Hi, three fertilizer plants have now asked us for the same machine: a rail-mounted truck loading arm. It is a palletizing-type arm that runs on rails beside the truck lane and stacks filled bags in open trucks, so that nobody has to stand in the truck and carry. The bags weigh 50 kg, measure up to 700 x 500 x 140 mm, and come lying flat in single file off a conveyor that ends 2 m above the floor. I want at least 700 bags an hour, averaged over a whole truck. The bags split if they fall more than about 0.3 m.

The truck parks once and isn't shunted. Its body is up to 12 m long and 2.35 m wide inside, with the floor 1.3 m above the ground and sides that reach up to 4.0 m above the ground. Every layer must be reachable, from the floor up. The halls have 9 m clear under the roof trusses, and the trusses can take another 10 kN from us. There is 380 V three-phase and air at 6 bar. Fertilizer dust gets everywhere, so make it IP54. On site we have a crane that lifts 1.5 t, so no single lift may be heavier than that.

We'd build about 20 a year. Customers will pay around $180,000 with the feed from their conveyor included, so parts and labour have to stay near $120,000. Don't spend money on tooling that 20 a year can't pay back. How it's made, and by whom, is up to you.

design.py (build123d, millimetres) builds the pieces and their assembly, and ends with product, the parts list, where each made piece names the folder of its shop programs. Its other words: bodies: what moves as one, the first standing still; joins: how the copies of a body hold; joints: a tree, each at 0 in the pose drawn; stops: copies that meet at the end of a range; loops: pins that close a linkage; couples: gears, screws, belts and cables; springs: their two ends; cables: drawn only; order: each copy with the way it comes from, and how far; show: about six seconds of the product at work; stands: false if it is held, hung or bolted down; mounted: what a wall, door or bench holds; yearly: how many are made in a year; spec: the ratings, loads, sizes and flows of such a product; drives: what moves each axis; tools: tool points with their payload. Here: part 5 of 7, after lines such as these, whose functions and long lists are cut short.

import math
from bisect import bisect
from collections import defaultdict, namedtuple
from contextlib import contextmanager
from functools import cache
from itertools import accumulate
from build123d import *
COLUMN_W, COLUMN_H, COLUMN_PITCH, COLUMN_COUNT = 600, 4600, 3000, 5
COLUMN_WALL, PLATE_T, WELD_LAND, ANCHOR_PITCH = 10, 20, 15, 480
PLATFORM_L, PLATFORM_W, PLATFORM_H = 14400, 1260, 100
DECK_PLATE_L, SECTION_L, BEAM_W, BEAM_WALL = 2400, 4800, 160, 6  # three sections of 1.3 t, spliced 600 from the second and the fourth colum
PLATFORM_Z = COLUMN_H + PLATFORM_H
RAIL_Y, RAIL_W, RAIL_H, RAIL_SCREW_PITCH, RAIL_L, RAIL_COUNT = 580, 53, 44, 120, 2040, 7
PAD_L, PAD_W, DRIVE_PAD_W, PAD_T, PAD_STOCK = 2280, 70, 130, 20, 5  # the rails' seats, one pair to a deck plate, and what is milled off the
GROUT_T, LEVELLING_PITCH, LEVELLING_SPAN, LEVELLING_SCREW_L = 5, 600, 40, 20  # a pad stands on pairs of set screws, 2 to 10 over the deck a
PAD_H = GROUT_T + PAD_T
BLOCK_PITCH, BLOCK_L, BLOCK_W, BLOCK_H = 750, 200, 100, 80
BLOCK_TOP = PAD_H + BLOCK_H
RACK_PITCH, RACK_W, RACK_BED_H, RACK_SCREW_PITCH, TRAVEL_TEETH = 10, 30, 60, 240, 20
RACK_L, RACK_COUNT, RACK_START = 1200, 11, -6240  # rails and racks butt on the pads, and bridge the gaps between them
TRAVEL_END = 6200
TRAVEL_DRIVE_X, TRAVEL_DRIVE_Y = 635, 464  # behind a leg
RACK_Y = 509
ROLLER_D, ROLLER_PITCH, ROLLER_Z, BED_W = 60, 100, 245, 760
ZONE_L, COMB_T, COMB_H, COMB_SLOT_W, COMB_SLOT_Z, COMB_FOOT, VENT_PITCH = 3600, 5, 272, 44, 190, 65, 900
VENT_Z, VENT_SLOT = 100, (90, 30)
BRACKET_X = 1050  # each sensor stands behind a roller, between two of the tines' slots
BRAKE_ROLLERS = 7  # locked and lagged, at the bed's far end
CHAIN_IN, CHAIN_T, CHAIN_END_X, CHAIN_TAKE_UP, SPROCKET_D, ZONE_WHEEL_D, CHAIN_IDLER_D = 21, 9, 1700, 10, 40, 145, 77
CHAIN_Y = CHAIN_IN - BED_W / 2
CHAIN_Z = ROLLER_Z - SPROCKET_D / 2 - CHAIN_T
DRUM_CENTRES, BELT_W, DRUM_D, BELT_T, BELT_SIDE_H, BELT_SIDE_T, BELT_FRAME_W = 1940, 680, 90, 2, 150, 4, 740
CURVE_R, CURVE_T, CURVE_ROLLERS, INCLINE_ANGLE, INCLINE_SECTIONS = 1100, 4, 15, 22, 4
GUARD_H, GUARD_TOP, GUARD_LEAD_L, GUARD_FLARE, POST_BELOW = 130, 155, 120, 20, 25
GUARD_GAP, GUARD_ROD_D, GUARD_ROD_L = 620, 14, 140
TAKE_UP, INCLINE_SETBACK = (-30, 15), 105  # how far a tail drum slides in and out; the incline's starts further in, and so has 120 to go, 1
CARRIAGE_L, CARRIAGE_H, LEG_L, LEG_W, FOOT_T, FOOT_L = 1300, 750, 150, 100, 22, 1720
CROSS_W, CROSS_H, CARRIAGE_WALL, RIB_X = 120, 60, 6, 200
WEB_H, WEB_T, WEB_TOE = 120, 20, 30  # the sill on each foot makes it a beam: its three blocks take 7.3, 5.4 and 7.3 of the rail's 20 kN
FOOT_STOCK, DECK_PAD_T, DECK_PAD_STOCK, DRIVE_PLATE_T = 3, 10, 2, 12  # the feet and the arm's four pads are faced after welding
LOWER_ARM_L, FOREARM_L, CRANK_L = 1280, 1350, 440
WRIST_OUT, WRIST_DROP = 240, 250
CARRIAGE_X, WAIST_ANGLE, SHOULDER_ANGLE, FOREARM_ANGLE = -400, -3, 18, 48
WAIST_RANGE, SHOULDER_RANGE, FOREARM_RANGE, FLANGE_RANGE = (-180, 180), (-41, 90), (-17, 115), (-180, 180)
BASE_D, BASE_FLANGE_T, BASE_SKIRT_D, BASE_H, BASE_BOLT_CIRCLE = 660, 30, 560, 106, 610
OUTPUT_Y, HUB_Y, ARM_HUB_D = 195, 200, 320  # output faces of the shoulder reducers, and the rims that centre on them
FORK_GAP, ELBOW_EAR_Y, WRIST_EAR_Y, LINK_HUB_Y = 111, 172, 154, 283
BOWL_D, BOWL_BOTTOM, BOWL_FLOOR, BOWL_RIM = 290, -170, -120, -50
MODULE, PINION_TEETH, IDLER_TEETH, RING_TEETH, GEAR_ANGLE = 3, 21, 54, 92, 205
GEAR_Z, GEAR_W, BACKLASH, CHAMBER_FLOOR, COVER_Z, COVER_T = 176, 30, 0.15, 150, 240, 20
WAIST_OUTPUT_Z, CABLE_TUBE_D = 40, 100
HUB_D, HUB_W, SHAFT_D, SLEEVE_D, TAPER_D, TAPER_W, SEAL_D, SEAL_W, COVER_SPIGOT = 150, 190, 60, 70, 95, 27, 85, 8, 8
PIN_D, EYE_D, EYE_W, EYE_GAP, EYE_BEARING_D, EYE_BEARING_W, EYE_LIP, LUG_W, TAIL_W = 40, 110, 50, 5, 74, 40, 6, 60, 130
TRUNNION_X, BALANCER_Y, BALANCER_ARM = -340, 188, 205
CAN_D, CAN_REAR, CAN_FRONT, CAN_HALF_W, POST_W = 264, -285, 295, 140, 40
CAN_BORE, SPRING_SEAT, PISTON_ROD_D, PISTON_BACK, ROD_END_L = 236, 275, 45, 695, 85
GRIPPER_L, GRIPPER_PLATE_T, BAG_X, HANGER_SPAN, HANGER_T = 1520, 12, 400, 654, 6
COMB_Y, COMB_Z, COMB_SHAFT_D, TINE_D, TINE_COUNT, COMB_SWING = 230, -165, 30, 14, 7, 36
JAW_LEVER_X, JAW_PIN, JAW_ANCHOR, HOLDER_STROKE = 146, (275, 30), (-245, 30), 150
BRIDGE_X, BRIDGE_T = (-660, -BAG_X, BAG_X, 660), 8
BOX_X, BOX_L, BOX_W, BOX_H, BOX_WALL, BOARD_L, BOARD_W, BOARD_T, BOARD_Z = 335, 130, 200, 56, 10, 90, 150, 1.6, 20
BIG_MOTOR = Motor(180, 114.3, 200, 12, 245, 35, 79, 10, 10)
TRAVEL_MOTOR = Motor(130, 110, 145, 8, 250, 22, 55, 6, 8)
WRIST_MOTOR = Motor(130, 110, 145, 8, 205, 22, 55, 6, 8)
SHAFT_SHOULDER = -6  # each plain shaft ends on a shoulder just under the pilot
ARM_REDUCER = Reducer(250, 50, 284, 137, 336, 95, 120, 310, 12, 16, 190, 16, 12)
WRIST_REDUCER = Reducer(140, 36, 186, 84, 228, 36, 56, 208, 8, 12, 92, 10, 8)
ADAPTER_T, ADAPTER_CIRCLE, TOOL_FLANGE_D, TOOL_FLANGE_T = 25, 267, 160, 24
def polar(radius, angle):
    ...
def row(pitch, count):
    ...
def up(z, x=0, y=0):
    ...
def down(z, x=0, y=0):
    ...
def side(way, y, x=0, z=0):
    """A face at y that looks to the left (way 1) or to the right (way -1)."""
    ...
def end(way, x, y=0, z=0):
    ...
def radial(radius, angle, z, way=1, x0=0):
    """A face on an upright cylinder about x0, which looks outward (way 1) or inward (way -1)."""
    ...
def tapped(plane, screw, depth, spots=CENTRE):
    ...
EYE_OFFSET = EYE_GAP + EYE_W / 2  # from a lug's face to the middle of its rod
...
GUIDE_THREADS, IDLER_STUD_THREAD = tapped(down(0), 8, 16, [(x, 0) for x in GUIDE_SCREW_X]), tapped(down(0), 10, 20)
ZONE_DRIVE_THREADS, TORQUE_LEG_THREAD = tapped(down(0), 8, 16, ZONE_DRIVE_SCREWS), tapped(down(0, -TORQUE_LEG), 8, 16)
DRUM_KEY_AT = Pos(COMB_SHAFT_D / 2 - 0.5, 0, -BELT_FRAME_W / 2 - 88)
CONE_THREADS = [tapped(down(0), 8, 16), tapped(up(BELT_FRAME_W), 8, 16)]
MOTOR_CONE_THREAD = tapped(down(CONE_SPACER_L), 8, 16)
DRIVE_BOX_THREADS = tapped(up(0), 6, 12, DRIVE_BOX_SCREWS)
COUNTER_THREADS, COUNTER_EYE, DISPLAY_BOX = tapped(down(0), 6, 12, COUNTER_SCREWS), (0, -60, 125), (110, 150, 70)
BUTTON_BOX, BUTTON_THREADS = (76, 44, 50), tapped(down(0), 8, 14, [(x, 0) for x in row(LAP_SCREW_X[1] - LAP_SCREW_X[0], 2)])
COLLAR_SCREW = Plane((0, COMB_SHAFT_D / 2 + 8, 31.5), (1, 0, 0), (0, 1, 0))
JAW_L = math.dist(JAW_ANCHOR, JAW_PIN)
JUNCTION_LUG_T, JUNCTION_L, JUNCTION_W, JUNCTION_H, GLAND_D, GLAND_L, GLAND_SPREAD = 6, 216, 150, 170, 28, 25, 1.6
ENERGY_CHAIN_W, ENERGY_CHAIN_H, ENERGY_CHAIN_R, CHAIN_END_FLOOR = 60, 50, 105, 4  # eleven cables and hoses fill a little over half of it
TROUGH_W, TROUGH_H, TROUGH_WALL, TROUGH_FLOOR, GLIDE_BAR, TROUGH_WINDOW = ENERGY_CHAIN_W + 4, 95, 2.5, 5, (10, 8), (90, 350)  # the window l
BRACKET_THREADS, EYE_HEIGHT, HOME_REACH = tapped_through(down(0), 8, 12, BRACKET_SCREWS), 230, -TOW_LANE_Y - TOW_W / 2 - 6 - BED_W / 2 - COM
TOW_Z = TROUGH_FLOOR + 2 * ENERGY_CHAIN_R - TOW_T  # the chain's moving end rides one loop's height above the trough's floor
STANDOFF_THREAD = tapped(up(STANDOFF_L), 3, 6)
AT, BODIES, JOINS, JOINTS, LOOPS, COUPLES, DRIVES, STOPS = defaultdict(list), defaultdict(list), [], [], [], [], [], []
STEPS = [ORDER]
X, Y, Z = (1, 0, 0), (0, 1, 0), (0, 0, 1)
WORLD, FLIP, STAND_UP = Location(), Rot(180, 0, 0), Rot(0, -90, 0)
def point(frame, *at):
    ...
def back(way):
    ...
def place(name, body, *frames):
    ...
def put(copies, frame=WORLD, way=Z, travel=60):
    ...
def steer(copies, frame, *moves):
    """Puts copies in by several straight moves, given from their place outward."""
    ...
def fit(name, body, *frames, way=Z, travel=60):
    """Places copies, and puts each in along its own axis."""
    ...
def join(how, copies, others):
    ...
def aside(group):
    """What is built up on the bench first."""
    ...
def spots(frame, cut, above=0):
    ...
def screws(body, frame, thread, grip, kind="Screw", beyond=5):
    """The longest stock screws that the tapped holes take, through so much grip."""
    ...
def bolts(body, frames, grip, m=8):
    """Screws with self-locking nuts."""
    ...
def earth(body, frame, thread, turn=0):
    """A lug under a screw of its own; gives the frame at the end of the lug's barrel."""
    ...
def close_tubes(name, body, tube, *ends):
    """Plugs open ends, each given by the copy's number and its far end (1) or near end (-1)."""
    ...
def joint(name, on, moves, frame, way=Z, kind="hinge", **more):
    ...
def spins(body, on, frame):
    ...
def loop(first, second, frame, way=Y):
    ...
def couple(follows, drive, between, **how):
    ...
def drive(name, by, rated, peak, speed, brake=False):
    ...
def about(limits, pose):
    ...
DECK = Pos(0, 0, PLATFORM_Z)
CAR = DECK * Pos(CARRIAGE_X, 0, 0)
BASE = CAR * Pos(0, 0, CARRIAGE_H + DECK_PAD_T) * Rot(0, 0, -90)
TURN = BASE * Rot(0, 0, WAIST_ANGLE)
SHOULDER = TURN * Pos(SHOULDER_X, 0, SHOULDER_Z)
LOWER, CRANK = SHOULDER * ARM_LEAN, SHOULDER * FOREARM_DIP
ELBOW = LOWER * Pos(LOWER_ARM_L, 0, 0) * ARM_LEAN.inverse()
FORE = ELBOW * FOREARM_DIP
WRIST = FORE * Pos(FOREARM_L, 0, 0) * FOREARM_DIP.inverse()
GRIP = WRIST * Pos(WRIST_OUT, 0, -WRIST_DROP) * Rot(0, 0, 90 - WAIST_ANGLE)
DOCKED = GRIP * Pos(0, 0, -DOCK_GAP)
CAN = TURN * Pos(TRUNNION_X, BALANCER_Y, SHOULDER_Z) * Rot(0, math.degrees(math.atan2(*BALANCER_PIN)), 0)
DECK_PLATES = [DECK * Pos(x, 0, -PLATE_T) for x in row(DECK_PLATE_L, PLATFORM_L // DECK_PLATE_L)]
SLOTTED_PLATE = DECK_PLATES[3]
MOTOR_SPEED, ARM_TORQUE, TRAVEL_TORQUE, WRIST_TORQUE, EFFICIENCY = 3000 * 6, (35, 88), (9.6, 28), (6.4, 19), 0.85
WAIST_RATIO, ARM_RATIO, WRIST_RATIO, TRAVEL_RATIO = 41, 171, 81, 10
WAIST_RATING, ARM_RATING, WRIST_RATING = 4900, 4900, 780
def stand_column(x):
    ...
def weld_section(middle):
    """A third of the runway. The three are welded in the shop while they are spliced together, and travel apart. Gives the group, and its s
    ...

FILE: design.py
def erect_stand():
    """Nothing is welded on site: each section is set on its columns, pushed over the nut bars of the one before, and screwed to both."""
    for x in row(COLUMN_PITCH, COLUMN_COUNT):
        stand_column(x)
    for k, middle in enumerate(row(SECTION_L, PLATFORM_L // SECTION_L)):
        section, seats = weld_section(middle)
        start = Pos(middle - SECTION_L / 2 - FISH_L / 2, 0, PLATE_T / 2)
        if k:
            bars = [start * Pos(0, y, COLUMN_H + BEAM_WALL) for y in row(PLATFORM_W - BEAM_W, 2)]
            fit("Nut bar", "stand", *bars, way=X, travel=FISH_L / 2 + 10)
            steer(section, WORLD, (FISH_L / 2 + 10, 0, 0), (0, 0, 100))
            for bar in bars:
                fit("Fish plate", "stand", bar * Pos(0, 0, -BEAM_WALL - PLATE_T), way=back(Z))
                screws("stand", bar, FISH_THREADS, BEAM_WALL + PLATE_T)
            fit("Fish plate", "stand", *(start * Pos(0, y, PLATFORM_Z - 2 * PLATE_T) for y in (-DECK_FISH_Y, DECK_FISH_Y)), way=back(Z), travel=100)
            for way, frame in zip((1, -1), DECK_PLATES[2 * k - 1:]):
                screws("stand", frame, DECK_FISH_THREADS[way], PLATE_T)
        else:
            put(section, travel=100)
        for bar in seats:
            screws("stand", bar, SEAT_THREADS, PLATE_T)


def lay_track():
    """The pads come finished from the shop. Each is set to a wire and a level, within 0.1, by its levelling screws, pulled down and grouted.
    The rails are pushed against the pads' shoulders. The racks are screwed down one after the other, with a mating rack across each joint; only then is each reamed with its bed, and pinned."""
    pads, beds = [], []
    for k, frame in enumerate(DECK_PLATES, 1):
        for kind, bar, turn in (("Rail", RAIL_PAD, 180), ("Drive", DRIVE_PAD, 0)):
            on_deck = frame * Rot(0, 0, turn) * Pos(0, RAIL_Y + (PAD_W - bar.width) / 2, PLATE_T)
            at = on_deck * Pos(-PAD_L / 2, 0, GROUT_T + bar.height / 2)
            with aside(f"{kind.lower()} pad {k}") as group:
                pad = fit(f"{kind} pad", "stand", at)
                if bar is DRIVE_PAD:
                    beds.append(frame * Pos(-PAD_L / 2, RACK_Y, PLATE_T + PAD_H + PAD_STOCK + RACK_BAR_H / 2))
                    join("weld", fit("Rack bed", "stand", beds[-1]), pad)
                fit("Levelling screw", "stand", *spots(at, bar.cuts[1], LEVELLING_SCREW_L - PAD_H), travel=30)
            put(group)
            screws("stand", frame, PAD_THREADS._replace(spots=[(x, y) for x, y in PAD_THREADS.spots if (y < 0) == bool(turn)]), PAD_H - PAD_HEAD_SINK, beyond=PAD_H)
            STEPS[-1].append({"put": join("glue", place(f"{kind} grout", "stand", on_deck), pad), "in_place": "poured"})
            pads.append((at, bar.cuts[0]))
    for x in row(RAIL_L, RAIL_COUNT):
        fit("Rail", "stand", *(DECK * Pos(x, y, PAD_H) for y in (-RAIL_Y, RAIL_Y)))
    for at, threads in pads:
        screws("stand", at, threads, RAIL_H - RAIL_HEAD_SINK)
    racks = []
    for x in RACK_X:
        racks += fit("Rack", "stand", DECK * Pos(x, RACK_Y, RACK_BED_H))
        for bed in beds:
            screws("stand", bed, RACK_THREADS._replace(spots=[at for at in RACK_THREADS.spots if abs(bed.position.X + PAD_L / 2 + at[0] - x) < RACK_L / 2]), RACK_W - RACK_HEAD_SINK)
    for rack, x in zip(racks, RACK_X):
        for dx, _ in RACK_DOWELS:
            dowel = fit("Rack dowel", "stand", DECK * Pos(x + dx, RACK_Y, RACK_BED_H - RACK_DOWEL_L / 2))
            join("press", dowel, [rack, f"Rack bed-{int((x + dx + PLATFORM_L / 2) // DECK_PLATE_L) + 1}"])


def fit_end_stops():
    for turn, frame, striker in ((180, DECK_PLATES[0], "Striker-1"), (0, DECK_PLATES[-1], "Striker-2")):
        for y in (-RAIL_Y, RAIL_Y):
            stop = DECK * Pos(0, y, 0) * Rot(0, 0, turn) * Pos(STOP_X, 0, 0) * STAND_UP
            with aside(f"end stop {turn} {y}") as group:
                fit("End stop", "stand", stop)
                buffer = fit("Buffer", "stand", *spots(stop, END_STOP.cuts[1]), travel=20)
            put(group, travel=150)
            if y < 0:
                STOPS.append({"joint": "travel", "at": polar(TRAVEL_END, turn)[0] - CARRIAGE_X, "between": [striker, *buffer]})
        screws("stand", frame, STOP_THREADS._replace(spots=[(x, y) for x, y in STOP_THREADS.spots if x * frame.position.X > 0]), STOP_H)


# The energy chain is fixed at mid travel, and its other end rides on a leg, one loop's height above.
FIXED_END, MOVING_TOW = DECK_PLATES[2] * FIXED_END_THREADS.plane.location * Pos(0, 0, TROUGH_FLOOR), CAR * Pos(40 - CARRIAGE_L / 2, TOW_LANE_Y, TOW_Z)
MOVING_END = MOVING_TOW * Pos(0, 0, TOW_T)
EARTHS = {}


def lay_trough():
    """The chain's lower run lies in the plain half; its upper run glides on that, and on the bars of the other half."""
    for frame in DECK_PLATES:
        fit("Glide trough" if frame.position.X > 0 else "Trough", "stand", frame * TROUGH_THREADS.plane.location, travel=300)
        screws("stand", frame, TROUGH_THREADS, TROUGH_FLOOR, "Sunk screw", TROUGH_H)
    fit("Chain end", "stand", FIXED_END, travel=TROUGH_H)
    screws("stand", DECK_PLATES[2], FIXED_END_THREADS, TROUGH_FLOOR + CHAIN_END_FLOOR, beyond=TROUGH_H)


CONNECTOR = SLOTTED_PLATE * CONNECTOR_THREADS.plane.location


def hang_connector_box():
    join("press", fit("Deck grommet", "stand", SLOTTED_PLATE * Pos(CONNECTOR_AT[0], DECK_SLOT_Y, 0), travel=30), ["Slotted deck plate-1"])
    fit("Connector box", "stand", CONNECTOR, travel=100)
    screws("stand", SLOTTED_PLATE, CONNECTOR_THREADS, JUNCTION_LUG_T, beyond=CONNECTOR_BOX[2])
    EARTHS["stand"] = earth("stand", SLOTTED_PLATE, DECK_EARTH, 180)


# In a conveyor's frame X runs upstream, Y is up and Z is across, along the axles.
ZONES = [DECK * Plane((x, 0, 0), back(X), Y).location for x in row(ZONE_L, PLATFORM_L // ZONE_L)]
BED_SIDE, OTHER_SIDE = -BED_W / 2 - COMB_T, Rot(0, 180, 0)
ZONE_DRIVE = Pos(*ZONE_WHEEL_AT, -BED_W / 2) * Rot(0, 0, 180)
BRACKETS = [(name, k, ZONES[k] * Pos(way * BRACKET_X, VENT_Z, BED_SIDE) * OTHER_SIDE) for name, k, way in (("Photo eye", 0, 1), ("Home switch", 3, 1), ("Photo eye", 3, -1))]
GROMMET_X = VENT_SLOT_X[6]


def screw_comb_plates(way):
    for frame in DECK_PLATES:
        screws("stand", frame, COMB_THREADS._replace(spots=[(x, y) for x, y in COMB_THREADS.spots if y * way > 0]), COMB_T)

def lay_roller_bed():
    """Each zone is driven from its upstream end, so that the wheel pulls the strand which turns the rollers; the slack hangs in the return strand."""
    plate_at, driven = Pos(0, COMB_H / 2, BED_SIDE), [zone * OTHER_SIDE for zone in ZONES]
    for zone in driven:
        fit("Comb plate", "stand", zone * plate_at, way=back(Z), travel=20)
    screw_comb_plates(1)
    for k, zone in enumerate(driven, 1):
        motor, stud, guide = zone * ZONE_DRIVE, zone * Pos(*CHAIN_IDLER_AT, -BED_W / 2), zone * Pos(0, CHAIN_Z - GUIDE_H / 2, -BED_W / 2)
        wheel, idler, in_line = f"zone {k}", f"chain idler {k}", Pos(0, 0, CHAIN_IN - CHAIN_W / 2)
        gearmotor, sprocket, tensioner = place("Zone gearmotor", "stand", motor), place("Zone sprocket", wheel, motor * in_line), place("Chain idler", idler, stud * in_line)
        fit("Chain guide", "stand", guide, travel=100)
        fit("Washer M8", "stand", *spots(guide, GUIDE_THREADS, COMB_T), travel=10)
        screws("stand", guide, GUIDE_THREADS, COMB_T + GUIDE_WASHER_T)
        for parts, frame, thread in ((gearmotor + sprocket, motor, ZONE_DRIVE_THREADS), (place("Idler stud", "stand", stud) + tensioner, stud, IDLER_STUD_THREAD)):
            put(parts, frame, Z, 100)
            screws("stand", frame, thread, COMB_T)
        spins(wheel, "stand", motor)
        spins(idler, "stand", stud)
        couple(idler, wheel, tensioner + sprocket, belt=f"Chain-{k}")
        drive(wheel, gearmotor + sprocket, 58, 116, 360)
        for x in ZONE_ROLLERS:
            axle, body = zone * Pos(x, ROLLER_Z, 0), f"roller {len(AT['Roller']) + 1}"
            if zone is driven[-1] and x in ZONE_ROLLERS[-BRAKE_ROLLERS:]:
                fit("Brake roller", "stand", axle, travel=20)
                continue
            roller = place("Roller", body, axle)
            put(place("Roller axle", "stand", axle) + roller, axle, Z, 20)
            spins(body, "stand", axle)
            if abs(x) < CHAIN_END_X:  # the first and the last roller of a zone run free
                couple(body, wheel, roller + sprocket, belt=f"Chain-{k}", crossed=True)  # its sprocket rides on the chain's outside, and so turns against the wheel
    for k, zone in enumerate(ZONES):
        with aside(f"comb plate {k + 1}") as group:
            comb = fit("Comb plate", "stand", zone * plate_at)
            join("press", fit("Slot grommet", "stand", zone * Pos(GROMMET_X, VENT_Z, BED_SIDE), travel=20), comb)
            for name, frame in ((name, frame) for name, number, frame in BRACKETS if number == k):
                fit(name, "stand", frame, travel=10)
                screws("stand", frame, BRACKET_THREADS, COMB_T)
        put(group, zone, back(Z), 20)
    screw_comb_plates(-1)
    for zone in driven:
        STEPS[-1].append({"put": place("Chain", "stand", zone * Pos(0, 0, CHAIN_Y)), "in_place": "wound"})


CURVE_X, POST_ANGLES, GATE_ANGLE, END_POST_ANGLE = -PLATFORM_L / 2 - BELT_SIDE.length, (6, 48), 84, 88.7
SHORT_BELT = Plane((CURVE_X + BELT_SIDE.length / 2, 0, DRUM_Z), back(X), Y).location
INCLINE_HEAD = Plane((CURVE_X - CURVE_R, CURVE_R + INCLINE_GAP, DRUM_Z), Y, X).location
INCLINE = INCLINE_HEAD * Rot(0, 0, -INCLINE_ANGLE) * Pos(INCLINE_SPAN / 2, 0, 0)
CURVE = Pos(CURVE_X, CURVE_R, BELT_TOP - CURVE_H) * Rot(0, 0, 180)
BELT_MOTORS = []


def flange_bearing(body, shaft, frame):
    put(place("Flange bearing", body, frame) + place("Bearing insert", shaft, frame), frame, Z, 45)


def collar_screw(shaft, frame):
    fit("Set screw", shaft, frame * COLLAR_SCREW.location, travel=10)


def lap_plates(way):
    """The two plates at the short belt's head (way -1) or tail (way 1)."""
    drum_at = SHORT_BELT * Pos(way * DRUM_CENTRES / 2, -LAP_DROP, 0) * Rot(0, 0, 90 - 90 * way)
    reach = Pos(0, 0, 0) if way > 0 else Pos(DRUM_INSET, 0, 0) * Rot(0, 0, 180)
    return [drum_at * reach * Pos(0, 0, z) for z in LAP_SIDES]


LAP_SIDES = (-BELT_FRAME_W / 2, BELT_FRAME_W / 2 - LAP_T)


def bolt_laps(frame, centres, way):
    bolts("stand", [frame * Pos(way * (centres / 2 + x), -LAP_DROP, 0) * turn * Pos(0, 0, BELT_FRAME_W / 2 + BELT_SIDE_T) for x in LAP_SCREW_X for turn in (WORLD, OTHER_SIDE)], BELT_SIDE_T + LAP_T)


def build_belt(name, frame, beds, setback, jack_screw):
    """A belt conveyor of one section for each bed, without its belt; gives the group, and the sides at its tail."""
    head, tail, bearings, tails, jacks = f"{name} head", f"{name} tail", [], [], []
    sections, span = row(BELT_SIDE.length, len(beds)), DRUM_CENTRES + (len(beds) - 1) * BELT_SIDE.length
    axles = (head, -span / 2), (tail, span / 2 - setback)
    with aside(name) as conveyor:
        for turn, way in ((OTHER_SIDE, -1), (WORLD, 1)):
            web, sides = frame * turn * Pos(0, 0, BELT_FRAME_W / 2), []
            with aside(f"{name} side {way}") as group:
                for x in sections:
                    sides += join("weld", fit("Belt side", "stand", web * Pos(way * x, -DRUM_Y, 0)), sides[-1:])
                jacks.append(web * Pos(way * axles[1][1], 0, BELT_SIDE_T) * Rot(0, 0, 90 - 90 * way))
                join("weld", fit("Jack lug", "stand", jacks[-1] * Pos(-JACK_FROM - JACK_LUG.length, 0, JACK_LUG.height / 2)), sides[-1:])
                for shaft, x in axles:
                    bearings.append((shaft, web * Pos(way * x, 0, BELT_SIDE_T)))
                    flange_bearing("stand", *bearings[-1])
                    fit("Nut plate", "stand", web * Pos(way * x, 0, -NUT_PLATE_T), way=back(Z))
                    screws("stand", AT["Nut plate"][-1], NUT_PLATE_THREADS, BELT_SIDE_T + EAR_T)
                if frame is INCLINE and way < 0:
                    fit("Stop button", "stand", web * Pos(-(span + sum(LAP_SCREW_X)) / 2, -LAP_DROP, BELT_SIDE_T))
                    screws("stand", AT["Stop button"][-1], BUTTON_THREADS, BELT_SIDE_T)
            put(group, web, Z, 150)
            tails += sides[-1:]
            if way < 0:
                for x, (kind, bed) in zip(sections, beds):
                    put(place(kind, "stand", frame * Pos(x + bed_shift(bed), BED_TOP, 0) * Rot(90, 0, 0)), frame, Z)
                drums = [fit(kind, shaft, frame * Pos(x, 0, 0), travel=150)[0] for kind, (shaft, x) in zip(("Head drum", "Tail drum"), axles)]
            bolts("stand", [web * Pos(x + dx, BED_SCREW_Y, BELT_SIDE_T) for x in sections for dx in BED_SCREW_X], BELT_SIDE_T + BELT_BED.thickness)
        for jack in jacks:
            fit("Nut M10", "stand", jack * end(-1, -JACK_FROM - JACK_LUG.length, 0, JACK_Z).location, travel=10)
            fit(jack_screw[0], "stand", jack * end(-1, BEARING_BOLTS[0][0] - EAR_R - jack_screw[1], 0, JACK_Z).location, travel=JACK_SCREW_L)
        for bearing in bearings:
            collar_screw(*bearing)
        fit("Drum key", head, AT["Head drum"][-1] * Rot(0, 0, 180) * DRUM_KEY_AT, way=X, travel=10)
        motor = bearings[0][1]
        gearmotor, sleeve = place("Belt gearmotor", "stand", motor), place("Belt drive sleeve", head, motor * Pos(0, 0, 46))
        put(gearmotor + sleeve, motor, Z, 130)
        screws("stand", motor, TORQUE_LEG_THREAD, BELT_SIDE_T + BELT_BED.thickness)
    for shaft, x in axles:
        spins(shaft, "stand", frame * Pos(x, 0, 0))
    couple(tail, head, drums[::-1], belt=f"{name.capitalize()}-1")
    drive(head, gearmotor + sleeve, 85, 170, 800, True)
    BELT_MOTORS.append(motor)
    return conveyor, tails


def close_incline():
    """A roller in each section carries the return strand, and two guards close the nips of the tail drum and the lowest roller."""
    sections = row(BELT_SIDE.length, INCLINE_SECTIONS)
    for k, x in enumerate(sections, 1):
        axle, body = INCLINE * Pos(x, RETURN_Y, -BELT_FRAME_W / 2), f"return roller {k}"
        roller = place("Return roller", body, axle)
        put(place("Return axle", "stand", axle) + roller, axle, back(Y))
        for thread in CONE_THREADS:
            screws("stand", axle, thread, BELT_SIDE_T)
        spins(body, "stand", axle)
        couple(body, "incline belt head", roller + ["Head drum-2"], belt="Incline belt-1", crossed=True)
    guard = INCLINE * Plane((sections[-1] + NIP_GUARD_X, DRUM_DROP - BELT_SIDE_H - NIP_GUARD.thickness, 0), back(Z), Y).location
    for name, holes in (("Nip guard", NIP_GUARD_HOLES), ("Roller guard", ROLLER_GUARD_HOLES)):
        fit(name, "stand", guard, way=back(Z), travel=150)
        bolts("stand", [guard * Pos(*at, 0) * FLIP for at in holes], NIP_GUARD.thickness + BELT_SIDE_T)


def build_feed():
    conveyor, _ = build_belt("short belt", SHORT_BELT, [("Belt bed", BELT_BED)], 0, ("Jack screw", JACK_SCREW_L))
    put(conveyor, WORLD, back(X), 200)
    bolt_laps(SHORT_BELT, DRUM_CENTRES, -1)
    with aside("curve") as curve:
        strips = build_curve()[::-1]
        splices = [INCLINE_HEAD * Pos(0, 0, z) for z in LAP_SIDES]
        for name, frames, way in (("Lap plate", lap_plates(1), X), ("Splice plate", splices, Y)):
            for copy, strip in zip(put(place(name, "stand", *frames), WORLD, way), strips):
                join("weld", [copy], [strip])
        for name, post in (("Guard post", GUARD_POST), ("Gate post", GATE_POST), ("Gate case", GATE_CASE)):
            close_tubes(name, "stand", post, *((k + 1, 1) for k in range(len(AT[name]))))
        fit_cones()
        fit_counter()
    put(curve, WORLD, back(X), 200)
    bolt_laps(SHORT_BELT, DRUM_CENTRES, 1)
    beds = [("Incline bed", INCLINE_BED)] * (INCLINE_SECTIONS - 1) + [("Tail bed", TAIL_BED)]
    conveyor, tails = build_belt("incline belt", INCLINE, beds, INCLINE_SETBACK, ("Long jack screw", LONG_JACK_L))
    put(conveyor, WORLD, Y, 200)
    bolt_laps(INCLINE, INCLINE_SPAN, -1)
    floor, legs = INCLINE_HEAD * Pos(LEG_TOP[0], -DRUM_Z, 0), []
    for way, tail in zip((-1, 1), tails):
        spot = floor * Pos(0, 0, way * (CURVE_TIE.length + INCLINE_LEG.height) / 2)
        foot = fit("Leg foot", "stand", spot * Rot(-90, 0, 0))
        legs += join("weld", put(place("Incline leg", "stand", spot * Pos(0, LEG_FOOT_T, 0) * Rot(0, 0, 90) * FLIP), WORLD, (way, 0, 0)), [tail, *foot])
    join("weld", put(place("Curve tie", "stand", floor * Pos(0, 400, -CURVE_TIE.length / 2) * STAND_UP), WORLD, Y), legs)
    for name, frame in (("Short belt", SHORT_BELT), ("Incline belt", INCLINE * Pos(-INCLINE_SETBACK / 2, 0, 0))):
        STEPS[-1].append({"put": place(name, "stand", frame), "in_place": "wound"})
    close_incline()
    close_tubes("Side beam", "stand", SIDE_BEAM, (1, -1), (2, -1), (3, -1), (4, -1))


def build_curve():
    inner, outer = (fit(name, "stand", CURVE) for name in ("Inner curve", "Outer curve"))
    ray = lambda angle, radius, z=0: CURVE * Rot(0, 0, angle) * Pos(radius, 0, z)
    posts = [], []
    for angle in (*POST_ANGLES, GATE_ANGLE):
        join("weld", fit("Curve tie", "stand", ray(angle, CURVE_IN, CURVE_TIE.height / 2), travel=150), inner + outer)
        kinds = (("Gate post", GATE_POST), ("Gate case", GATE_CASE)) if angle == GATE_ANGLE else [("Guard post", GUARD_POST)] * 2
        for (name, post), way, face, on, strip in zip(kinds, (-1, 1), (CURVE_IN - CURVE_T - 0.3, CURVE_OUT + CURVE_T), posts, (inner, outer)):
            on += join("weld", put(place(name, "stand", ray(angle, face + way * post.height / 2, -POST_BELOW) * STAND_UP), ray(angle, 0), (way, 0, 0)), strip)
    gate = [on[-1] for on in posts]
    end_post = ray(END_POST_ANGLE, CURVE_OUT + CURVE_T + GATE_POST.height / 2, -POST_BELOW) * STAND_UP
    posts[1].extend(join("weld", fit("Gate post", "stand", end_post, way=back(Z)), outer))
    foot = CURVE_H + GUARD_TOP - GUARD_H
    for name, on, way in zip(("Inner guard", "Outer guard"), posts, (-1, 1)):
        face, rods = CURVE_R + way * GUARD_GAP / 2, []
        for post, angle in zip(on, (*POST_ANGLES, GATE_ANGLE, END_POST_ANGLE)):
            rod = ray(angle, face + way * (CURVE_T + 0.05), GUARD_ROD_Z) * Rot(0, 0, 90 - 90 * way)
            rods += join("weld", fit("Guard rod", "stand", rod, way=X, travel=GUARD_ROD_L), [post])
        guard = join("weld", fit(name, "stand", CURVE * Pos(0, 0, foot), travel=450), rods)
        for start, turn in ((ray(0, face + way * CURVE_T, foot), -90), (ray(90, face, foot), 90)):
            lead = start * Rot(0, 0, way * GUARD_FLARE + turn) * Rot(90, 0, 0) * Pos(0, 0, -CURVE_T * (way < 0))
            join("weld", fit("Guard lead", "stand", lead, way=X), guard)
    join("weld", fit("Gate bar", "stand", ray(GATE_ANGLE, CURVE_IN - CURVE_T - 0.3, GATE_POST.length - POST_BELOW - 25), travel=300), gate)
    return inner + outer


def fit_counter():
    for name, holder, tube, cut in (("Counter head", "Gate bar", GATE_BAR, GATE_BAR.cuts[0]), ("Counter display", "Gate case", GATE_CASE, GATE_CASE.cuts[1])):
        fit(name, "stand", AT[holder][0] * cut.plane.location)
        screws("stand", AT[name][0], COUNTER_THREADS, tube.wall, beyond=tube.height)


ROLLER_BOX = CURVE * Rot(0, 0, POST_ANGLES[1]) * Pos(CURVE_R, 0, 0)


def fit_cones():
    """The guards overhang the rollers' ends, so the rollers go in from below, between the ties."""
    for k, angle in enumerate(CONE_ANGLES, 1):
        axle, body, driven = CURVE * radial(CURVE_IN, angle, CURVE_H + CONE_Z).location, f"cone {k}", angle in MOTOR_ANGLES
        kind = "Motor cone" if driven else "Cone"
        parts = place(f"{kind} axle", "stand", axle) + place(f"{kind} roller", body, axle)
        tie = min((*POST_ANGLES, GATE_ANGLE), key=lambda at: abs(at - angle))
        steer(parts, CURVE * Rot(0, 0, angle), *[(-STUB_OUT - 4, 0, 0)] * driven, (0, math.copysign(4, angle - tie), 0), (0, 0, -250))
        if driven:
            fit("Cone spacer", "stand", axle, way=X)
            screws("stand", axle, MOTOR_CONE_THREAD, CONE_SPACER_L + CURVE_T)
            fit("Thin nut M12", "stand", axle * Pos(0, 0, BELT_FRAME_W + CURVE_T), travel=STUB_OUT)
            drive(body, parts, 2.2, 4.4, 1000)
        else:
            for thread in CONE_THREADS:
                screws("stand", axle, thread, CURVE_T)
        spins(body, "stand", axle)
    fit("Roller drive box", "stand", ROLLER_BOX, way=back(Z))
    screws("stand", ROLLER_BOX, DRIVE_BOX_THREADS, CURVE_TIE.wall, beyond=CURVE_H + GUARD_TOP)


PLUGS = {}


def servo(kind, motor, body, axis, frame, clock=0, more=()):
    """A motor, with its rotor on a hinge of its own."""
    fixed = [copy for part in ("stator", "brake", "encoder", *more) for copy in place(f"{kind} {part}", body, frame)]
    turning = place(f"{kind} rotor", f"{axis} rotor", frame * Rot(0, 0, clock))
    put(fixed + turning, frame)
    spins(f"{axis} rotor", body, frame)
    PLUGS[axis] = body, frame * power_socket(motor).location, frame * signal_socket(motor).location
    return fixed[:1] + turning


def geared_servo(kind, motor, gear, body, axis, frame, *more):
    """A motor with its reducer's input gear on the shaft; gives the group, the motor and the gear."""
    with aside(f"{axis} motor") as group:
        by = servo(kind, motor, body, axis, frame, more=more)
        wheel = fit(gear, f"{axis} rotor", frame, way=back(Z), travel=50)
        screws(f"{axis} rotor", frame, shaft_end_thread(motor), GEAR_NOSE_L)
    return group, by, wheel


def plug_in(axis):
    body, power, signal = PLUGS[axis]
    fit("Power plug", body, power, travel=16)
    fit("Signal plug", body, signal, travel=16)


def geared(torque, ratio, rating, efficiency=EFFICIENCY, speed=MOTOR_SPEED):
    return *(min(t * ratio * efficiency, most) for t, most in zip(torque, (rating, 2.5 * rating))), speed / ratio


TRAVEL_DRIVE = CAR * Pos(TRAVEL_DRIVE_X, TRAVEL_DRIVE_Y, FOOT_TOP + DRIVE_PLATE_T) * Rot(0, 0, 180)
JUNCTION = CAR * Pos(0, JUNCTION_Y, DECK_UNDER) * FLIP


def harness_clamp(body, foot, lines):
    """A clamp on its foot, with the insert turned to suit the lines."""
    put(place("Harness clamp", body, foot) + place("Harness insert", body, lines), foot, Z, 20)


def build_carriage():
    leg_x, leg_y, motor_at = (CARRIAGE_L - LEG_L) / 2, (PLATFORM_W - LEG_W) / 2, TRAVEL_DRIVE * Pos(0, 0, GEARBOX_L)
    motor, by, sun = geared_servo("Travel", TRAVEL_MOTOR, "Travel input", "carriage", "travel", motor_at)
    with aside("travel drive") as travel_drive:
        output = place("Travel output", "travel pinion", TRAVEL_DRIVE)
        put(place("Travel gearbox", "carriage", TRAVEL_DRIVE) + output)
        fit("Drive plate", "carriage", TRAVEL_DRIVE * Pos(0, 0, -DRIVE_PLATE_T), way=back(Z), travel=PINION_DROP)
        screws("carriage", TRAVEL_DRIVE, GEARBOX_FOOT_THREADS, DRIVE_PLATE_T)
        pinion = fit("Travel pinion", "travel pinion", TRAVEL_DRIVE * Pos(0, 0, -PINION_DROP), way=back(Z), travel=40)
        fit("Pinion washer", "travel pinion", TRAVEL_DRIVE * Pos(0, 0, -PINION_DROP) * FLIP)
        screws("travel pinion", TRAVEL_DRIVE, OUTPUT_END_THREAD, 8, "Sunk screw")
        put(motor, travel=110)
        screws("carriage", TRAVEL_DRIVE, GEARBOX_MOTOR_THREADS, flange_t(TRAVEL_MOTOR))
        plug_in("travel")
    with aside("carriage") as carriage:
        under = CAR * Pos(0, 0, DECK_UNDER)
        deck, hang = fit("Carriage deck", "carriage", under), lambda name, frame: put(place(name, "carriage", frame), WORLD, back(Z), 700)
        join("weld", fit("Deck pad", "carriage", *(CAR * Rot(0, 0, turn) * Pos(0, DECK_PAD_R, CARRIAGE_H) for turn in range(0, 360, 90))), deck)
        ribs = {x: join("weld", hang("Deck rib", under * Pos(x, -DECK_RIB.length / 2, -CROSS_H / 2) * Rot(0, 0, 90)), deck) for x in (-leg_x, -RIB_X, RIB_X, leg_x)}
        for way, foot in ((-1, "Foot"), (1, "Drive foot")):
            beam = join("weld", hang("Carriage beam", under * Pos(-CARRIAGE_BEAM.length / 2, way * leg_y, -LEG_L / 2)), deck + ribs[-RIB_X] + ribs[RIB_X])
            legs = []
            for along in (-1, 1):
                leg = join("weld", hang("Leg", CAR * Pos(along * leg_x, way * leg_y, FOOT_TOP) * STAND_UP), deck + beam + ribs[along * leg_x])
                legs += leg
                for corner, inward, over in (((along * (leg_x - LEG_L / 2), way * leg_y, -LEG_L), (-along, 0, 0), beam), ((along * leg_x, way * (leg_y - LEG_W / 2), -CROSS_H), (0, -way, 0), ribs[along * leg_x])):
                    frame = under * Plane(corner, inward, Vector(inward).cross(Vector(back(Z)))).location * Pos(0, 0, -5)
                    join("weld", fit("Gusset", "carriage", frame, way=X, travel=80), leg + over)
            web = join("weld", hang("Foot web", CAR * side(-1, way * RAIL_Y + WEB_T / 2, 0, FOOT_TOP).location), legs)
            shoe = join("weld", hang(foot, CAR * Pos(0, way * RAIL_Y, BLOCK_TOP)), legs + web)
            join("weld", fit("Striker", "carriage", *(CAR * end(along, along * FOOT_L / 2, way * RAIL_Y, BUFFER_Z).location for along in (-1, 1))), shoe)
        join("weld", fit("Tow plate", "carriage", MOVING_TOW, way=Y), ["Leg-1"])
        join("press", fit("Base dowel", "carriage", *(BASE * Pos(x, y, -PLATE_T - DECK_PAD_T) for x, y in BASE_DOWELS)), deck)
        for way in (-1, 1):
            for x in row(BLOCK_PITCH, 3):
                guide = CAR * Pos(x, way * RAIL_Y, PAD_H)
                fit("Guide block", "carriage", guide, way=back(Z))
                steer(place("Screw M12x35", "carriage", *spots(guide, BLOCK_THREADS, FOOT_T)), CAR, (0, 0, WEB_H + 50), (0, way * 200, 0))
        steer(travel_drive, CAR, (0, 0, PINION_DROP + 10), (0, -300, 0))
        for name, above in (("Washer M10", DRIVE_PLATE_T), ("Screw M10x30", DRIVE_PLATE_T + WASHER_T)):
            steer(place(name, "carriage", *spots(AT["Drive foot"][0], DRIVE_THREADS, above)), CAR, (0, 0, 40), (0, -200, 0), (300, 0, 0))
        fit("Carriage junction", "carriage", JUNCTION)
        screws("carriage", under, JUNCTION_THREADS, JUNCTION_LUG_T, beyond=JUNCTION_H)
        join("press", fit("Deck bush", "carriage", under * FLIP, travel=30), deck)
        harness_clamp("carriage", under * HARNESS_THREADS.plane.location, under * Plane((HARNESS_CLAMP_X, 0, -HARNESS_REACH), back(Y), back(X)).location)
        screws("carriage", under, HARNESS_THREADS, HARNESS_FOOT_T, beyond=HARNESS_REACH + HARNESS_D)
        fit("Bag scanner", "carriage", under * SCANNER_THREADS.plane.location)
        screws("carriage", under, SCANNER_THREADS, JUNCTION_LUG_T)
        fit("Chain end", "carriage", MOVING_END)
        screws("carriage", MOVING_TOW, TOW_PLATE_CUTS[0], CHAIN_END_FLOOR)
        EARTHS["carriage"] = earth("carriage", MOVING_TOW, TOW_PLATE_CUTS[1]._replace(depth=TOW_T))
    steer(carriage, WORLD, (PLATFORM_L / 2 + FOOT_L, 0, 0))
    per_mm, lever = 360 / (TRAVEL_TEETH * RACK_PITCH), TRAVEL_TEETH * RACK_PITCH / (2000 * math.pi)
    joint("travel", "stand", "carriage", CAR * Pos(0, RAIL_Y, PAD_H + RAIL_H / 2), X, "slide", range=about((-TRAVEL_END, TRAVEL_END), CARRIAGE_X))
    spins("travel pinion", "carriage", TRAVEL_DRIVE)
    couple("travel pinion", "travel", pinion + [f"Rack-{(CARRIAGE_X + TRAVEL_DRIVE_X - RACK_START) // RACK_L + 1}"], ratio=per_mm, unit=True)
    couple("travel rotor", "travel pinion", sun + output, ratio=TRAVEL_RATIO, unit=True)
    drive("travel", by, *(t * TRAVEL_RATIO * 0.92 / lever for t in TRAVEL_TORQUE), MOTOR_SPEED / TRAVEL_RATIO / per_mm, True)


def ball_bearing(name, inner_body, outer_body, frame, way=Z, travel=60):
    inner, outer = place(f"{name} inner", inner_body, frame), place(f"{name} outer", outer_body, frame)
    put(inner + outer, frame, way, travel)
    return inner, outer


SIGNAL_BOX = TURN * Pos(BOX_X, 0, BOX_Z)
HARNESS_Z = COVER_Z + COVER_T + HARNESS_HIGH
MOTOR_CLAMP = spots(TURN, MOTOR_CLAMP_THREAD)[0] * Rot(0, 0, -90)

def build_waist():
    seat_at, ring_at = Pos(0, 0, WAIST_OUTPUT_Z), TURN * Rot(0, 0, GEAR_ANGLE)
    sleeve_at = ring_at * Pos(0, 0, GEAR_Z - SLEEVE_THREADS.plane.origin.Z)
    with aside("base") as base:
        fit("Base", "carriage", BASE)
        fit("Motor o ring", "carriage", BASE * Pos(0, 0, TUBE_SEAT_Z - O_RING_STEP / 2))
        fit("Cable tube", "carriage", BASE * Pos(0, 0, TUBE_SEAT_Z - TUBE_SPIGOT))
        screws("carriage", BASE, TUBE_THREADS, TUBE_FLANGE_T, "Sunk screw")
        output, sleeve = place("Waist reducer output", "carriage", BASE * seat_at), place("Waist reducer input", "ring gear", sleeve_at)
        put(output + sleeve + place("Waist reducer case", "turntable", TURN * seat_at), travel=250)
        screws("carriage", BASE * seat_at, WAIST_OUTPUT_THREADS, WAIST_OUTPUT_Z - BASE_HEAD_SINK)
    put(base)
    screws("carriage", CAR * Pos(0, 0, DECK_UNDER), BASE_THREADS, DECK_PAD_T + BASE_FLANGE_T)
    wheel = fit("Ring gear", "ring gear", ring_at * Pos(0, 0, GEAR_Z), travel=110)
    screws("ring gear", sleeve_at, SLEEVE_THREADS, GEAR_W)
    turntable = fit("Turntable", "turntable", TURN, travel=200)
    for z, holes in TABLE_BOLTS:
        screws("turntable", TURN * seat_at, WAIST_CASE_THREADS._replace(spots=holes), z - TABLE_SEAT_Z)
    idler_at = TURN * Pos(*IDLER_AT, GEAR_Z) * Rot(0, 0, GEAR_ANGLE + 180 / IDLER_TEETH)
    with aside("idler") as group:
        idler, inners = fit("Idler", "idler", idler_at), []
        for z in (GEAR_W / 2, 0):
            inner, outer = ball_bearing("Idler bearing", "turntable", "idler", idler_at * Pos(0, 0, z), back(Z))
            inners += inner
            join("press", outer, idler)
    fit("Idler spacer", "turntable", TURN * Pos(*IDLER_AT, CHAMBER_FLOOR), travel=110)
    put(group, travel=90)
    join("press", fit("Idler pin", "turntable", TURN * Pos(*IDLER_AT, GEAR_Z + GEAR_W - IDLER_PIN.outside[0][1]), travel=130), turntable + inners)
    cover_at = TURN * Pos(0, 0, COVER_Z)
    join("press", fit("Cover dowel", "turntable", *(cover_at * Pos(*at, -COVER_DOWEL_L / 2) for at in COVER_DOWELS), travel=20), turntable)
    cover = fit("Gear cover", "turntable", cover_at)
    fit("Grease nipple", "turntable", *spots(cover_at, COVER_NIPPLES), travel=10)
    EARTHS["turntable"] = earth("turntable", cover_at, COVER_EARTH, 180)
    screws("turntable", TURN, TURNTABLE_CUTS[-2], COVER_T)
    join("press", fit("Tube seal", "turntable", cover_at * Pos(0, 0, COVER_T - TUBE_SEAL_W)), cover)
    join("press", fit("Waist bush", "carriage", BASE * Pos(0, 0, TUBE_SEAT_Z + TUBE_FLANGE_T + CABLE_TUBE_L), travel=30), ["Cable tube-1"])
    fit("Harness bracket", "turntable", cover_at * COVER_BRACKET_THREADS.plane.location * Rot(0, 0, -90))
    screws("turntable", cover_at, COVER_BRACKET_THREADS, HARNESS_BRACKET.thickness)
    foot = TURN * Plane((HARNESS_REACH, 0, HARNESS_Z), Z, back(X)).location
    harness_clamp("turntable", foot, TURN * Pos(0, 0, HARNESS_Z))
    bolts("turntable", [foot * Pos(*at, HARNESS_FOOT_T) for at in HARNESS_SCREWS], HARNESS_FOOT_T + HARNESS_BRACKET.thickness)
    fit("Motor clamp", "turntable", MOTOR_CLAMP)
    screws("turntable", TURN, MOTOR_CLAMP_THREAD, MOTOR_CLAMP_H)
    motor_at = cover_at * Pos(*PINION_AT, COVER_T) * Rot(0, 0, 180)
    shaft_at = motor_at * Rot(0, 0, GEAR_ANGLE)
    pinion_at = shaft_at * Pos(0, 0, SHAFT_SHOULDER - PINION_L)
    with aside("waist motor") as motor:
        by = servo("Arm", BIG_MOTOR, "turntable", "waist", motor_at, GEAR_ANGLE)
        pinion = fit("Pinion", "waist rotor", pinion_at, way=back(Z), travel=PINION_L)
        fit("Pinion washer", "waist rotor", pinion_at * FLIP)
        screws("waist rotor", shaft_at, shaft_end_thread(BIG_MOTOR), PINION_L - SHAFT_SHOULDER - BIG_MOTOR.shaft_l + PINION_WASHER.outside[0][1], "Sunk screw")
    fit("Motor o ring", "turntable", motor_at * Pos(0, 0, -O_RING_STEP / 2))
    put(motor, travel=110)
    screws("turntable", cover_at, GEAR_COVER_CUTS[2], flange_t(BIG_MOTOR))
    plug_in("waist")
    joint("waist", "carriage", "turntable", TURN * Pos(0, 0, TABLE_SEAT_Z), range=about(WAIST_RANGE, WAIST_ANGLE))
    spins("ring gear", "turntable", TURN * Pos(0, 0, GEAR_Z))
    spins("idler", "turntable", idler_at)
    couple("ring gear", "waist", sleeve + output, ratio=-WAIST_RATIO, unit=True)
    couple("idler", "ring gear", idler + wheel, ratio=-RING_TEETH / IDLER_TEETH)
    couple("waist rotor", "idler", pinion + idler, ratio=-IDLER_TEETH / PINION_TEETH)
    drive("waist", by, *geared(ARM_TORQUE, WAIST_RATIO * RING_TEETH / PINION_TEETH, WAIST_RATING), True)
    with aside("signal box") as box:
        fit("Signal box", "turntable", SIGNAL_BOX)
        fit("Gland", "turntable", *spots(SIGNAL_BOX, SIGNAL_BOX_CUTS[3]), travel=15)
        standoffs = spots(SIGNAL_BOX, SIGNAL_BOX_CUTS[2])
        fit("Standoff", "turntable", *standoffs)
        fit("Signal board", "turntable", SIGNAL_BOX * Pos(0, 0, BOARD_Z))
        for standoff in standoffs:
            screws("turntable", standoff, STANDOFF_THREAD, BOARD_T)
        fit("Lid gasket", "turntable", SIGNAL_BOX * Pos(0, 0, BOX_H))
        fit("Signal lid", "turntable", SIGNAL_BOX * Pos(0, 0, BOX_H + GASKET_SQUEEZED))
        screws("turntable", SIGNAL_BOX, SIGNAL_BOX_CUTS[1], LID_T + GASKET_SQUEEZED)
    put(box)
    screws("turntable", TURN, TURNTABLE_CUTS[-1], BOX_FOOT_T)


PINS = {"Rod pin": (ROD_PIN, LUG_W), "Tail pin": (TAIL_PIN, TAIL_W), "Crank pin": (CRANK_PIN, CRANK_GRIP), "Wrist pin": (WRIST_PIN, LEVER_GRIP)}
SPACER_L = EYE_GAP + EYE_LIP


def push_pin(name, body, lug):
    pin, grip = PINS[name]
    at = lug * Pos(0, 0, -grip - pin.outside[0][1])
    fit(name, body, at, way=back(Z), travel=pin.outside[1][1] + 5)
    return at


def close_pin(name, body, lug, pin_at, stack):
    pin, grip = PINS[name]
    fit("Pin washer", body, lug * Pos(0, 0, stack))
    screws(body, pin_at, pin.cuts[0], grip + stack + PIN_WASHER.outside[0][1] - pin.outside[1][1], "Sunk screw")


def lower_arm_with_rod_end():
    eye_at = CAN * Pos(0, 0, BALANCER_L)
    lug = eye_at * side(1, BALANCER_LUG_Y - BALANCER_Y).location
    with aside("lower arm") as group:
        arm = fit("Lower arm", "lower arm", LOWER)
        join("press", fit("Grommet", "lower arm", LOWER * Pos(CABLE_WINDOW_X, CABLE_WINDOW_Y, CABLE_WINDOW_Z), travel=30), arm)
        join("press", fit("Cable bush", "lower arm", LOWER * end(1, CROTCH_X).location, travel=30), arm)
        fit("Arm hatch", "lower arm", LOWER * Pos(HATCH_X, 0, HATCH_Z))
        screws("lower arm", LOWER, LOWER_ARM_CUTS[-1], 3)
        pin_at = push_pin("Rod pin", "lower arm", lug)
        fit("Pin spacer", "lower arm", lug)
        put(place("Rod end", "piston", eye_at * Pos(0, 0, -ROD_END_L)) + place("Rod end ball", "lower arm", lug * Pos(0, 0, SPACER_L)), lug)
        fit("Pin spacer", "lower arm", lug * Pos(0, 0, SPACER_L + BALL_W))
        close_pin("Rod pin", "lower arm", lug, pin_at, 2 * SPACER_L + BALL_W)
    return group


def arm_on_crank():
    arm = lower_arm_with_rod_end()
    with aside("arm and crank") as group:
        fit("Crank", "crank", CRANK)
        stub = fit("Hub stub", "crank", CRANK * JOURNAL_THREADS.plane.location * Pos(0, 0, JOURNAL_L - sum(step[1] for step in HUB_STUB.outside)))
        screws("crank", CRANK, JOURNAL_THREADS, JOURNAL_L)
        inner, _ = ball_bearing("Hub bearing", "crank", "lower arm", SHOULDER * side(1, CRANK_BACK_Y + JOURNAL_COLLAR).location)
        join("press", inner, stub)
        put(arm, SHOULDER, Y)
    return group


def build_shoulder():
    """Lower arm and crank go in as one, beside the left reducer and onto it; the right reducer is then pushed into the crank."""
    sides = ((1, "shoulder", "lower arm", LOWER), (-1, "forearm", "crank", CRANK))
    outputs = {}
    for (way, axis, body, link), face in zip(sides, CHEEK_FACES):
        output_face = side(way, way * OUTPUT_Y).location
        outputs[axis] = place("Arm reducer output", body, link * output_face)
        put(place("Arm reducer case", "turntable", SHOULDER * output_face) + outputs[axis], SHOULDER * output_face, Z, 130)
        screws("turntable", TURN, tapped(face, ARM_REDUCER.case_screw, 28, case_ring(ARM_REDUCER)), ARM_REDUCER.flange_to - ARM_REDUCER.flange_from)
        if way > 0:
            steer(arm_on_crank(), TURN, (0, OUTPUT_Y - HUB_Y - 0.5, 0), (0, 0, 450))
        screws(body, link, hub_cuts(side(way, way * OUTPUT_Y))[2], output_grip(ARM_REDUCER))
    for way, axis, body, link in sides[::-1]:
        case = SHOULDER * side(way, way * OUTPUT_Y).location
        adapter, flange = case * Pos(0, 0, ARM_REDUCER.length - 4), case * Pos(0, 0, ARM_REDUCER.length + ADAPTER_T)
        fit("Motor adapter", "turntable", adapter)
        screws("turntable", case, ADAPTER_THREADS, ADAPTER_T)
        fit("Motor o ring", "turntable", flange * Pos(0, 0, -O_RING_STEP / 2))
        fit("Grease nipple", "turntable", *spots(adapter, ADAPTER_NIPPLES), travel=10)
        motor, by, gear = geared_servo("Arm", BIG_MOTOR, "Arm input gear", "turntable", axis, flange * Rot(0, 0, 90 * way))
        put(motor, flange, Z, 150)
        screws("turntable", adapter, MOTOR_ADAPTER.cuts[1], flange_t(BIG_MOTOR))
        plug_in(axis)
        couple(f"{axis} rotor", axis, gear + outputs[axis], ratio=way * ARM_RATIO, unit=True)
        drive(axis, by, *geared(ARM_TORQUE, ARM_RATIO, ARM_RATING), True)
    # The controller keeps the angle between the two arms within 24 to 156 degrees, short of the drive rod's dead centres.
    joint("shoulder", "turntable", "lower arm", SHOULDER * Pos(0, OUTPUT_Y, 0), Y, range=about(SHOULDER_RANGE, SHOULDER_ANGLE), after={"forearm": sum(SHOULDER_RANGE) / 2 - FOREARM_ANGLE})
    joint("forearm", "turntable", "crank", SHOULDER * Pos(0, -OUTPUT_Y, 0), Y, range=about(FOREARM_RANGE, FOREARM_ANGLE), after={"shoulder": sum(FOREARM_RANGE) / 2 - SHOULDER_ANGLE})


def fill_hub(hub, body, shaft_body, frame, x, y, nipple):
    """Two tapered bearings with their spacer, covers, seals and nipple. The cups are pressed in to the depth of a gauge, and the covers then hold them."""
    for way in (-1, 1):
        face = side(way, y + way * HUB_W / 2, x)
        inside = frame * face.location * Pos(0, 0, -COVER_SPIGOT)
        if way > 0:
            fit("Bearing spacer", shaft_body, inside * FLIP * Pos(0, 0, TAPER_W), way=back(Z), travel=170)
        put(place("Taper cone", shaft_body, inside * FLIP) + join("press", place("Taper cup", body, inside * FLIP), hub), inside)
        cover = fit("Seal cover", body, inside)
        screws(body, frame, tapped(face, 6, 15, HUB_RING), COVER_FLANGE_T, "Sunk screw")
        join("press", fit("Pivot seal", body, inside * Pos(0, 0, COVER_SPIGOT + COVER_FLANGE_T - SEAL_W), travel=15), cover)
    fit("Grease nipple", body, *spots(frame, nipple), travel=10)


def push_shaft(name, shaft, body, frame, ear):
    at = frame * side(1, -ear - SHAFT_FLANGE_T).location
    fit(name, body, at, way=back(Z), travel=sum(step[1] for step in shaft.outside))
    screws(body, frame, tapped(side(-1, -ear), 8, 18, SHAFT_RING), SHAFT_FLANGE_T)
    return at


def cap_shaft(name, length, shaft, body, at):
    fit(name, body, at * shaft.cuts[1].plane.location * Pos(0, 0, 2 - CAP_PILOT_L), travel=length + 10)
    screws(body, at, shaft.cuts[1], length + 2 - CAP_PILOT_L)


def build_elbow():
    with aside("forearm") as forearm:
        casting = fit("Forearm", "forearm", FORE)
        join("press", fit("Grommet", "forearm", FORE * CABLE_IN.location, FORE * CABLE_OUT.location, travel=30), casting)
        join("press", fit("Eye plug", "forearm", FORE * TOP_EYE.location, travel=30), casting)
        for shaft_body, x, nipple in zip(("lower arm", "wrist"), (0, FOREARM_L), FOREARM_NIPPLES):
            fill_hub(casting, "forearm", shaft_body, FORE, x, 0, nipple)
    with aside("link") as link:
        fill_hub(fit("Link", "link", ELBOW), "link", "lower arm", ELBOW, 0, LINK_HUB_Y, LINK_NIPPLE)
    put(forearm, LOWER, X, 300)
    tip = LOWER * Pos(LOWER_ARM_L, 0, 0)
    shaft_at = push_shaft("Elbow shaft", ELBOW_SHAFT, "lower arm", tip, ELBOW_EAR_Y)
    fit("Elbow sleeve", "lower arm", tip * side(1, BEARING_OUT).location, travel=300)
    put(link, ELBOW, Y, 220)
    cap_shaft("Elbow cap", ELBOW_CAP_L, ELBOW_SHAFT, "lower arm", shaft_at)
    joint("elbow", "lower arm", "forearm", ELBOW, Y)
    joint("link pivot", "lower arm", "link", ELBOW * Pos(0, LINK_HUB_Y, 0), Y)


WRIST_CLAMP, TRAY_CLAMP = WRIST * WRIST_CLAMP_THREAD.plane.location, GRIP * Rot(0, 0, TRAY_CLAMP_ANGLE) * Pos(TRAY_CLAMP_R, 0, TRAY_T) * Rot(0, 0, 90 - TRAY_CLAMP_SKEW)


def build_wrist():
    case_at, output_at = WRIST * Pos(WRIST_OUT, 0, TOOL_FLANGE_T - WRIST_DROP), GRIP * Pos(0, 0, TOOL_FLANGE_T)
    motor, by, gear = geared_servo("Wrist", WRIST_MOTOR, "Wrist input gear", "wrist", "flange", WRIST * Pos(WRIST_OUT, 0, BOWL_FLOOR) * Rot(0, 0, -90))
    with aside("flange") as flange:
        fit("Tool flange", "head", GRIP)
        output = place("Wrist reducer output", "head", output_at)
        put(place("Wrist reducer case", "wrist", case_at) + output)
        screws("head", GRIP, TOOL_FLANGE.cuts[2], output_grip(WRIST_REDUCER))
    with aside("wrist") as wrist:
        fit("Wrist housing", "wrist", WRIST)
        put(flange, WRIST, back(Z))
        screws("wrist", WRIST, WRIST_CUTS[-2], WRIST_REDUCER.flange_to - WRIST_REDUCER.flange_from)
        fit("Grease nipple", "wrist", *spots(WRIST, WRIST_NIPPLES), travel=10)
        fit("Wrist o ring", "wrist", WRIST * Pos(WRIST_OUT, 0, BOWL_FLOOR - O_RING_STEP / 2))
        put(motor, travel=200)
        screws("wrist", WRIST, WRIST_CUTS[-1], flange_t(WRIST_MOTOR))
        plug_in("flange")
        fit("Cable clamp", "wrist", WRIST_CLAMP)
        screws("wrist", WRIST, WRIST_CLAMP_THREAD, CLAMP_H)
    put(wrist, WRIST, X, 300)
    shaft_at = push_shaft("Wrist shaft", WRIST_SHAFT, "wrist", WRIST, WRIST_EAR_Y)
    fit("Wrist lever", "wrist", WRIST, way=Y)
    screws("wrist", WRIST, tapped(side(1, WRIST_EAR_Y), 8, 18, SHAFT_RING), LEVER_T)
    screws("wrist", WRIST, WRIST_CUTS[-3], LEVER_T)
    cap_shaft("Wrist cap", WRIST_CAP_L, WRIST_SHAFT, "wrist", shaft_at)
    joint("wrist pivot", "forearm", "wrist", WRIST, Y)
    joint("flange", "wrist", "head", output_at, range=list(FLANGE_RANGE))
    couple("flange rotor", "flange", gear + output, ratio=WRIST_RATIO, unit=True)
    drive("flange", by, *geared(WRIST_TORQUE, WRIST_RATIO, WRIST_RATING), True)


def hang_rod(body, frame, length, ends, way_in):
    """A rod between two pins. Each end: the side of its cap, the pin, and the body that holds the pin."""
    lugs = [frame * side(way, -way * EYE_OFFSET, x).location for (way, *_), x in zip(ends, (0, length))]
    with aside(body) as rod:
        if body == "drive rod":
            eyes = fit("Drive rod", body, frame) * 2
        else:
            tube = fit(body.capitalize(), body, frame * Pos((length - rod_tube_length(length)) / 2, 0, 0))
            eyes = join("weld", fit("Rod eye", body, *(lug * Pos(0, 0, EYE_GAP) * Rot(0, 0, turn) for lug, turn in zip(lugs, (0, 180))), way=back(X)), tube)
        for lug, eye, (_, _, holder) in zip(lugs, eyes, ends):
            join("press", ball_bearing("Eye bearing", holder, body, lug * Pos(0, 0, SPACER_L))[1], [eye])
            fit("Pin spacer", holder, lug, way=back(Z))
    put(rod, frame, way_in, 250)
    for lug, (_, pin, holder) in zip(lugs, ends):
        close_pin(pin, holder, lug, push_pin(pin, holder, lug), SPACER_L + EYE_BEARING_W)
        fit("Eye cap", body, lug * Pos(0, 0, SPACER_L + EYE_BEARING_W), travel=25)
        screws(body, lug, eye_cuts(up(EYE_GAP + EYE_W))[1], EYE_CAP.outside[1][1])
    joint(f"{body} pin", ends[0][2], body, frame, Y)
    loop(body, ends[1][2], frame * Pos(length, 0, 0))


SPRING_FACE = SPRING_SEAT - SPRING_FITTED


def build_balancer():
    """The can is closed on the bench, with a press, and the unloading screws then hold the springs at the length that the arm asks. So it is hung in its trunnions without load.
    The rod, still loose in the piston, is wound into the rod end; the piston's screw is tightened through the cap, and the unloading screws give way to the short ones."""
    rod_at, eye_at, cap_at = CAN * Pos(0, 0, SPRING_FACE), CAN * Pos(0, 0, BALANCER_L), CAN * down(CAN_REAR).location
    with aside("piston") as piston:
        fit("Piston rod", "piston", rod_at)
        fit("Piston", "piston", rod_at * Pos(0, 0, -PISTON_T), way=back(Z))
        screws("piston", rod_at, PISTON_ROD.cuts[0], PISTON_T)
    with aside("balancer") as balancer:
        can = fit("Balancer can", "balancer", CAN)
        join("press", fit("Guide bush", "balancer", CAN * Pos(0, 0, SNOUT_BOTTOM), travel=90), can)
        join("press", fit("Trunnion bush", "balancer", *(CAN * face.location * Pos(0, 0, -TRUNNION_BUSH_L) for face in CAN_FACES)), can)
        for spring in ("Balancer spring", "Inner spring"):
            fit(spring, "balancer", rod_at, way=back(Z), travel=600)
        put(piston, CAN, back(Z), 700)
        fit("Rod nut", "piston", eye_at * Pos(0, 0, -ROD_END_L - ROD_NUT_T))
        cap = fit("Balancer cap", "balancer", cap_at)
        screws("balancer", CAN, CAN_CUTS[-1], CAP_FLANGE_T)
    put(balancer, CAN, back(Z), 700)
    for face in TRUNNION_FACES:
        fit("Trunnion pin", "turntable", TURN * face.location * Pos(0, 0, TRUNNION_PIN.outside[0][1]) * FLIP, way=back(Z), travel=65)
        screws("turntable", TURN, tapped(face, 8, 18, TRUNNION_RING), TRUNNION_PIN.outside[0][1])
    screws("balancer", cap_at, UNLOADING_THREADS, 0)
    join("press", fit("Cap plug", "balancer", cap_at * Pos(0, 0, CAP_H), travel=20), cap)
    shortest, longest = (math.hypot(*balancer_pin(angle)) - BALANCER_L for angle in (0, SHOULDER_RANGE[1]))
    joint("trunnion", "turntable", "balancer", CAN, Y)
    joint("balancer rod", "balancer", "piston", CAN * Pos(0, 0, CAN_FRONT), Z, "slide", range=[math.floor(shortest), math.ceil(longest)])
    loop("piston", "lower arm", eye_at)


COMBS = [(f"comb {2 * k + n + 1}", DOCKED * Pos(x, 0, 0) * Rot(0, 0, turn)) for k, x in enumerate((-BAG_X, BAG_X)) for n, turn in enumerate((0, 180))]

JAW_FACE = end(1, JAW_LEVER_X + JAW_LEVER_T / 2).location
JAW_CYLINDER = Plane((JAW_LEVER_X + (JAW_LEVER_T + JAW_WASHER_T + JAW_PIN_L) / 2, *JAW_ANCHOR), Z, Y).location
JAW_TRAVEL = round(JAW_L - math.dist(JAW_ANCHOR, point(Pos(COMB_Y, COMB_Z) * Rot(0, 0, COMB_SWING), *LEVER_TIP, 0)[:2]))
BRIDGES = [DOCKED * Pos(x, 0, SPINE_TOP) for x in BRIDGE_X]
AIR, HOLDER_AIR = 0.6, 0.2  # N/mm2; the holders have regulators, so that they steady the bags without bending the tines
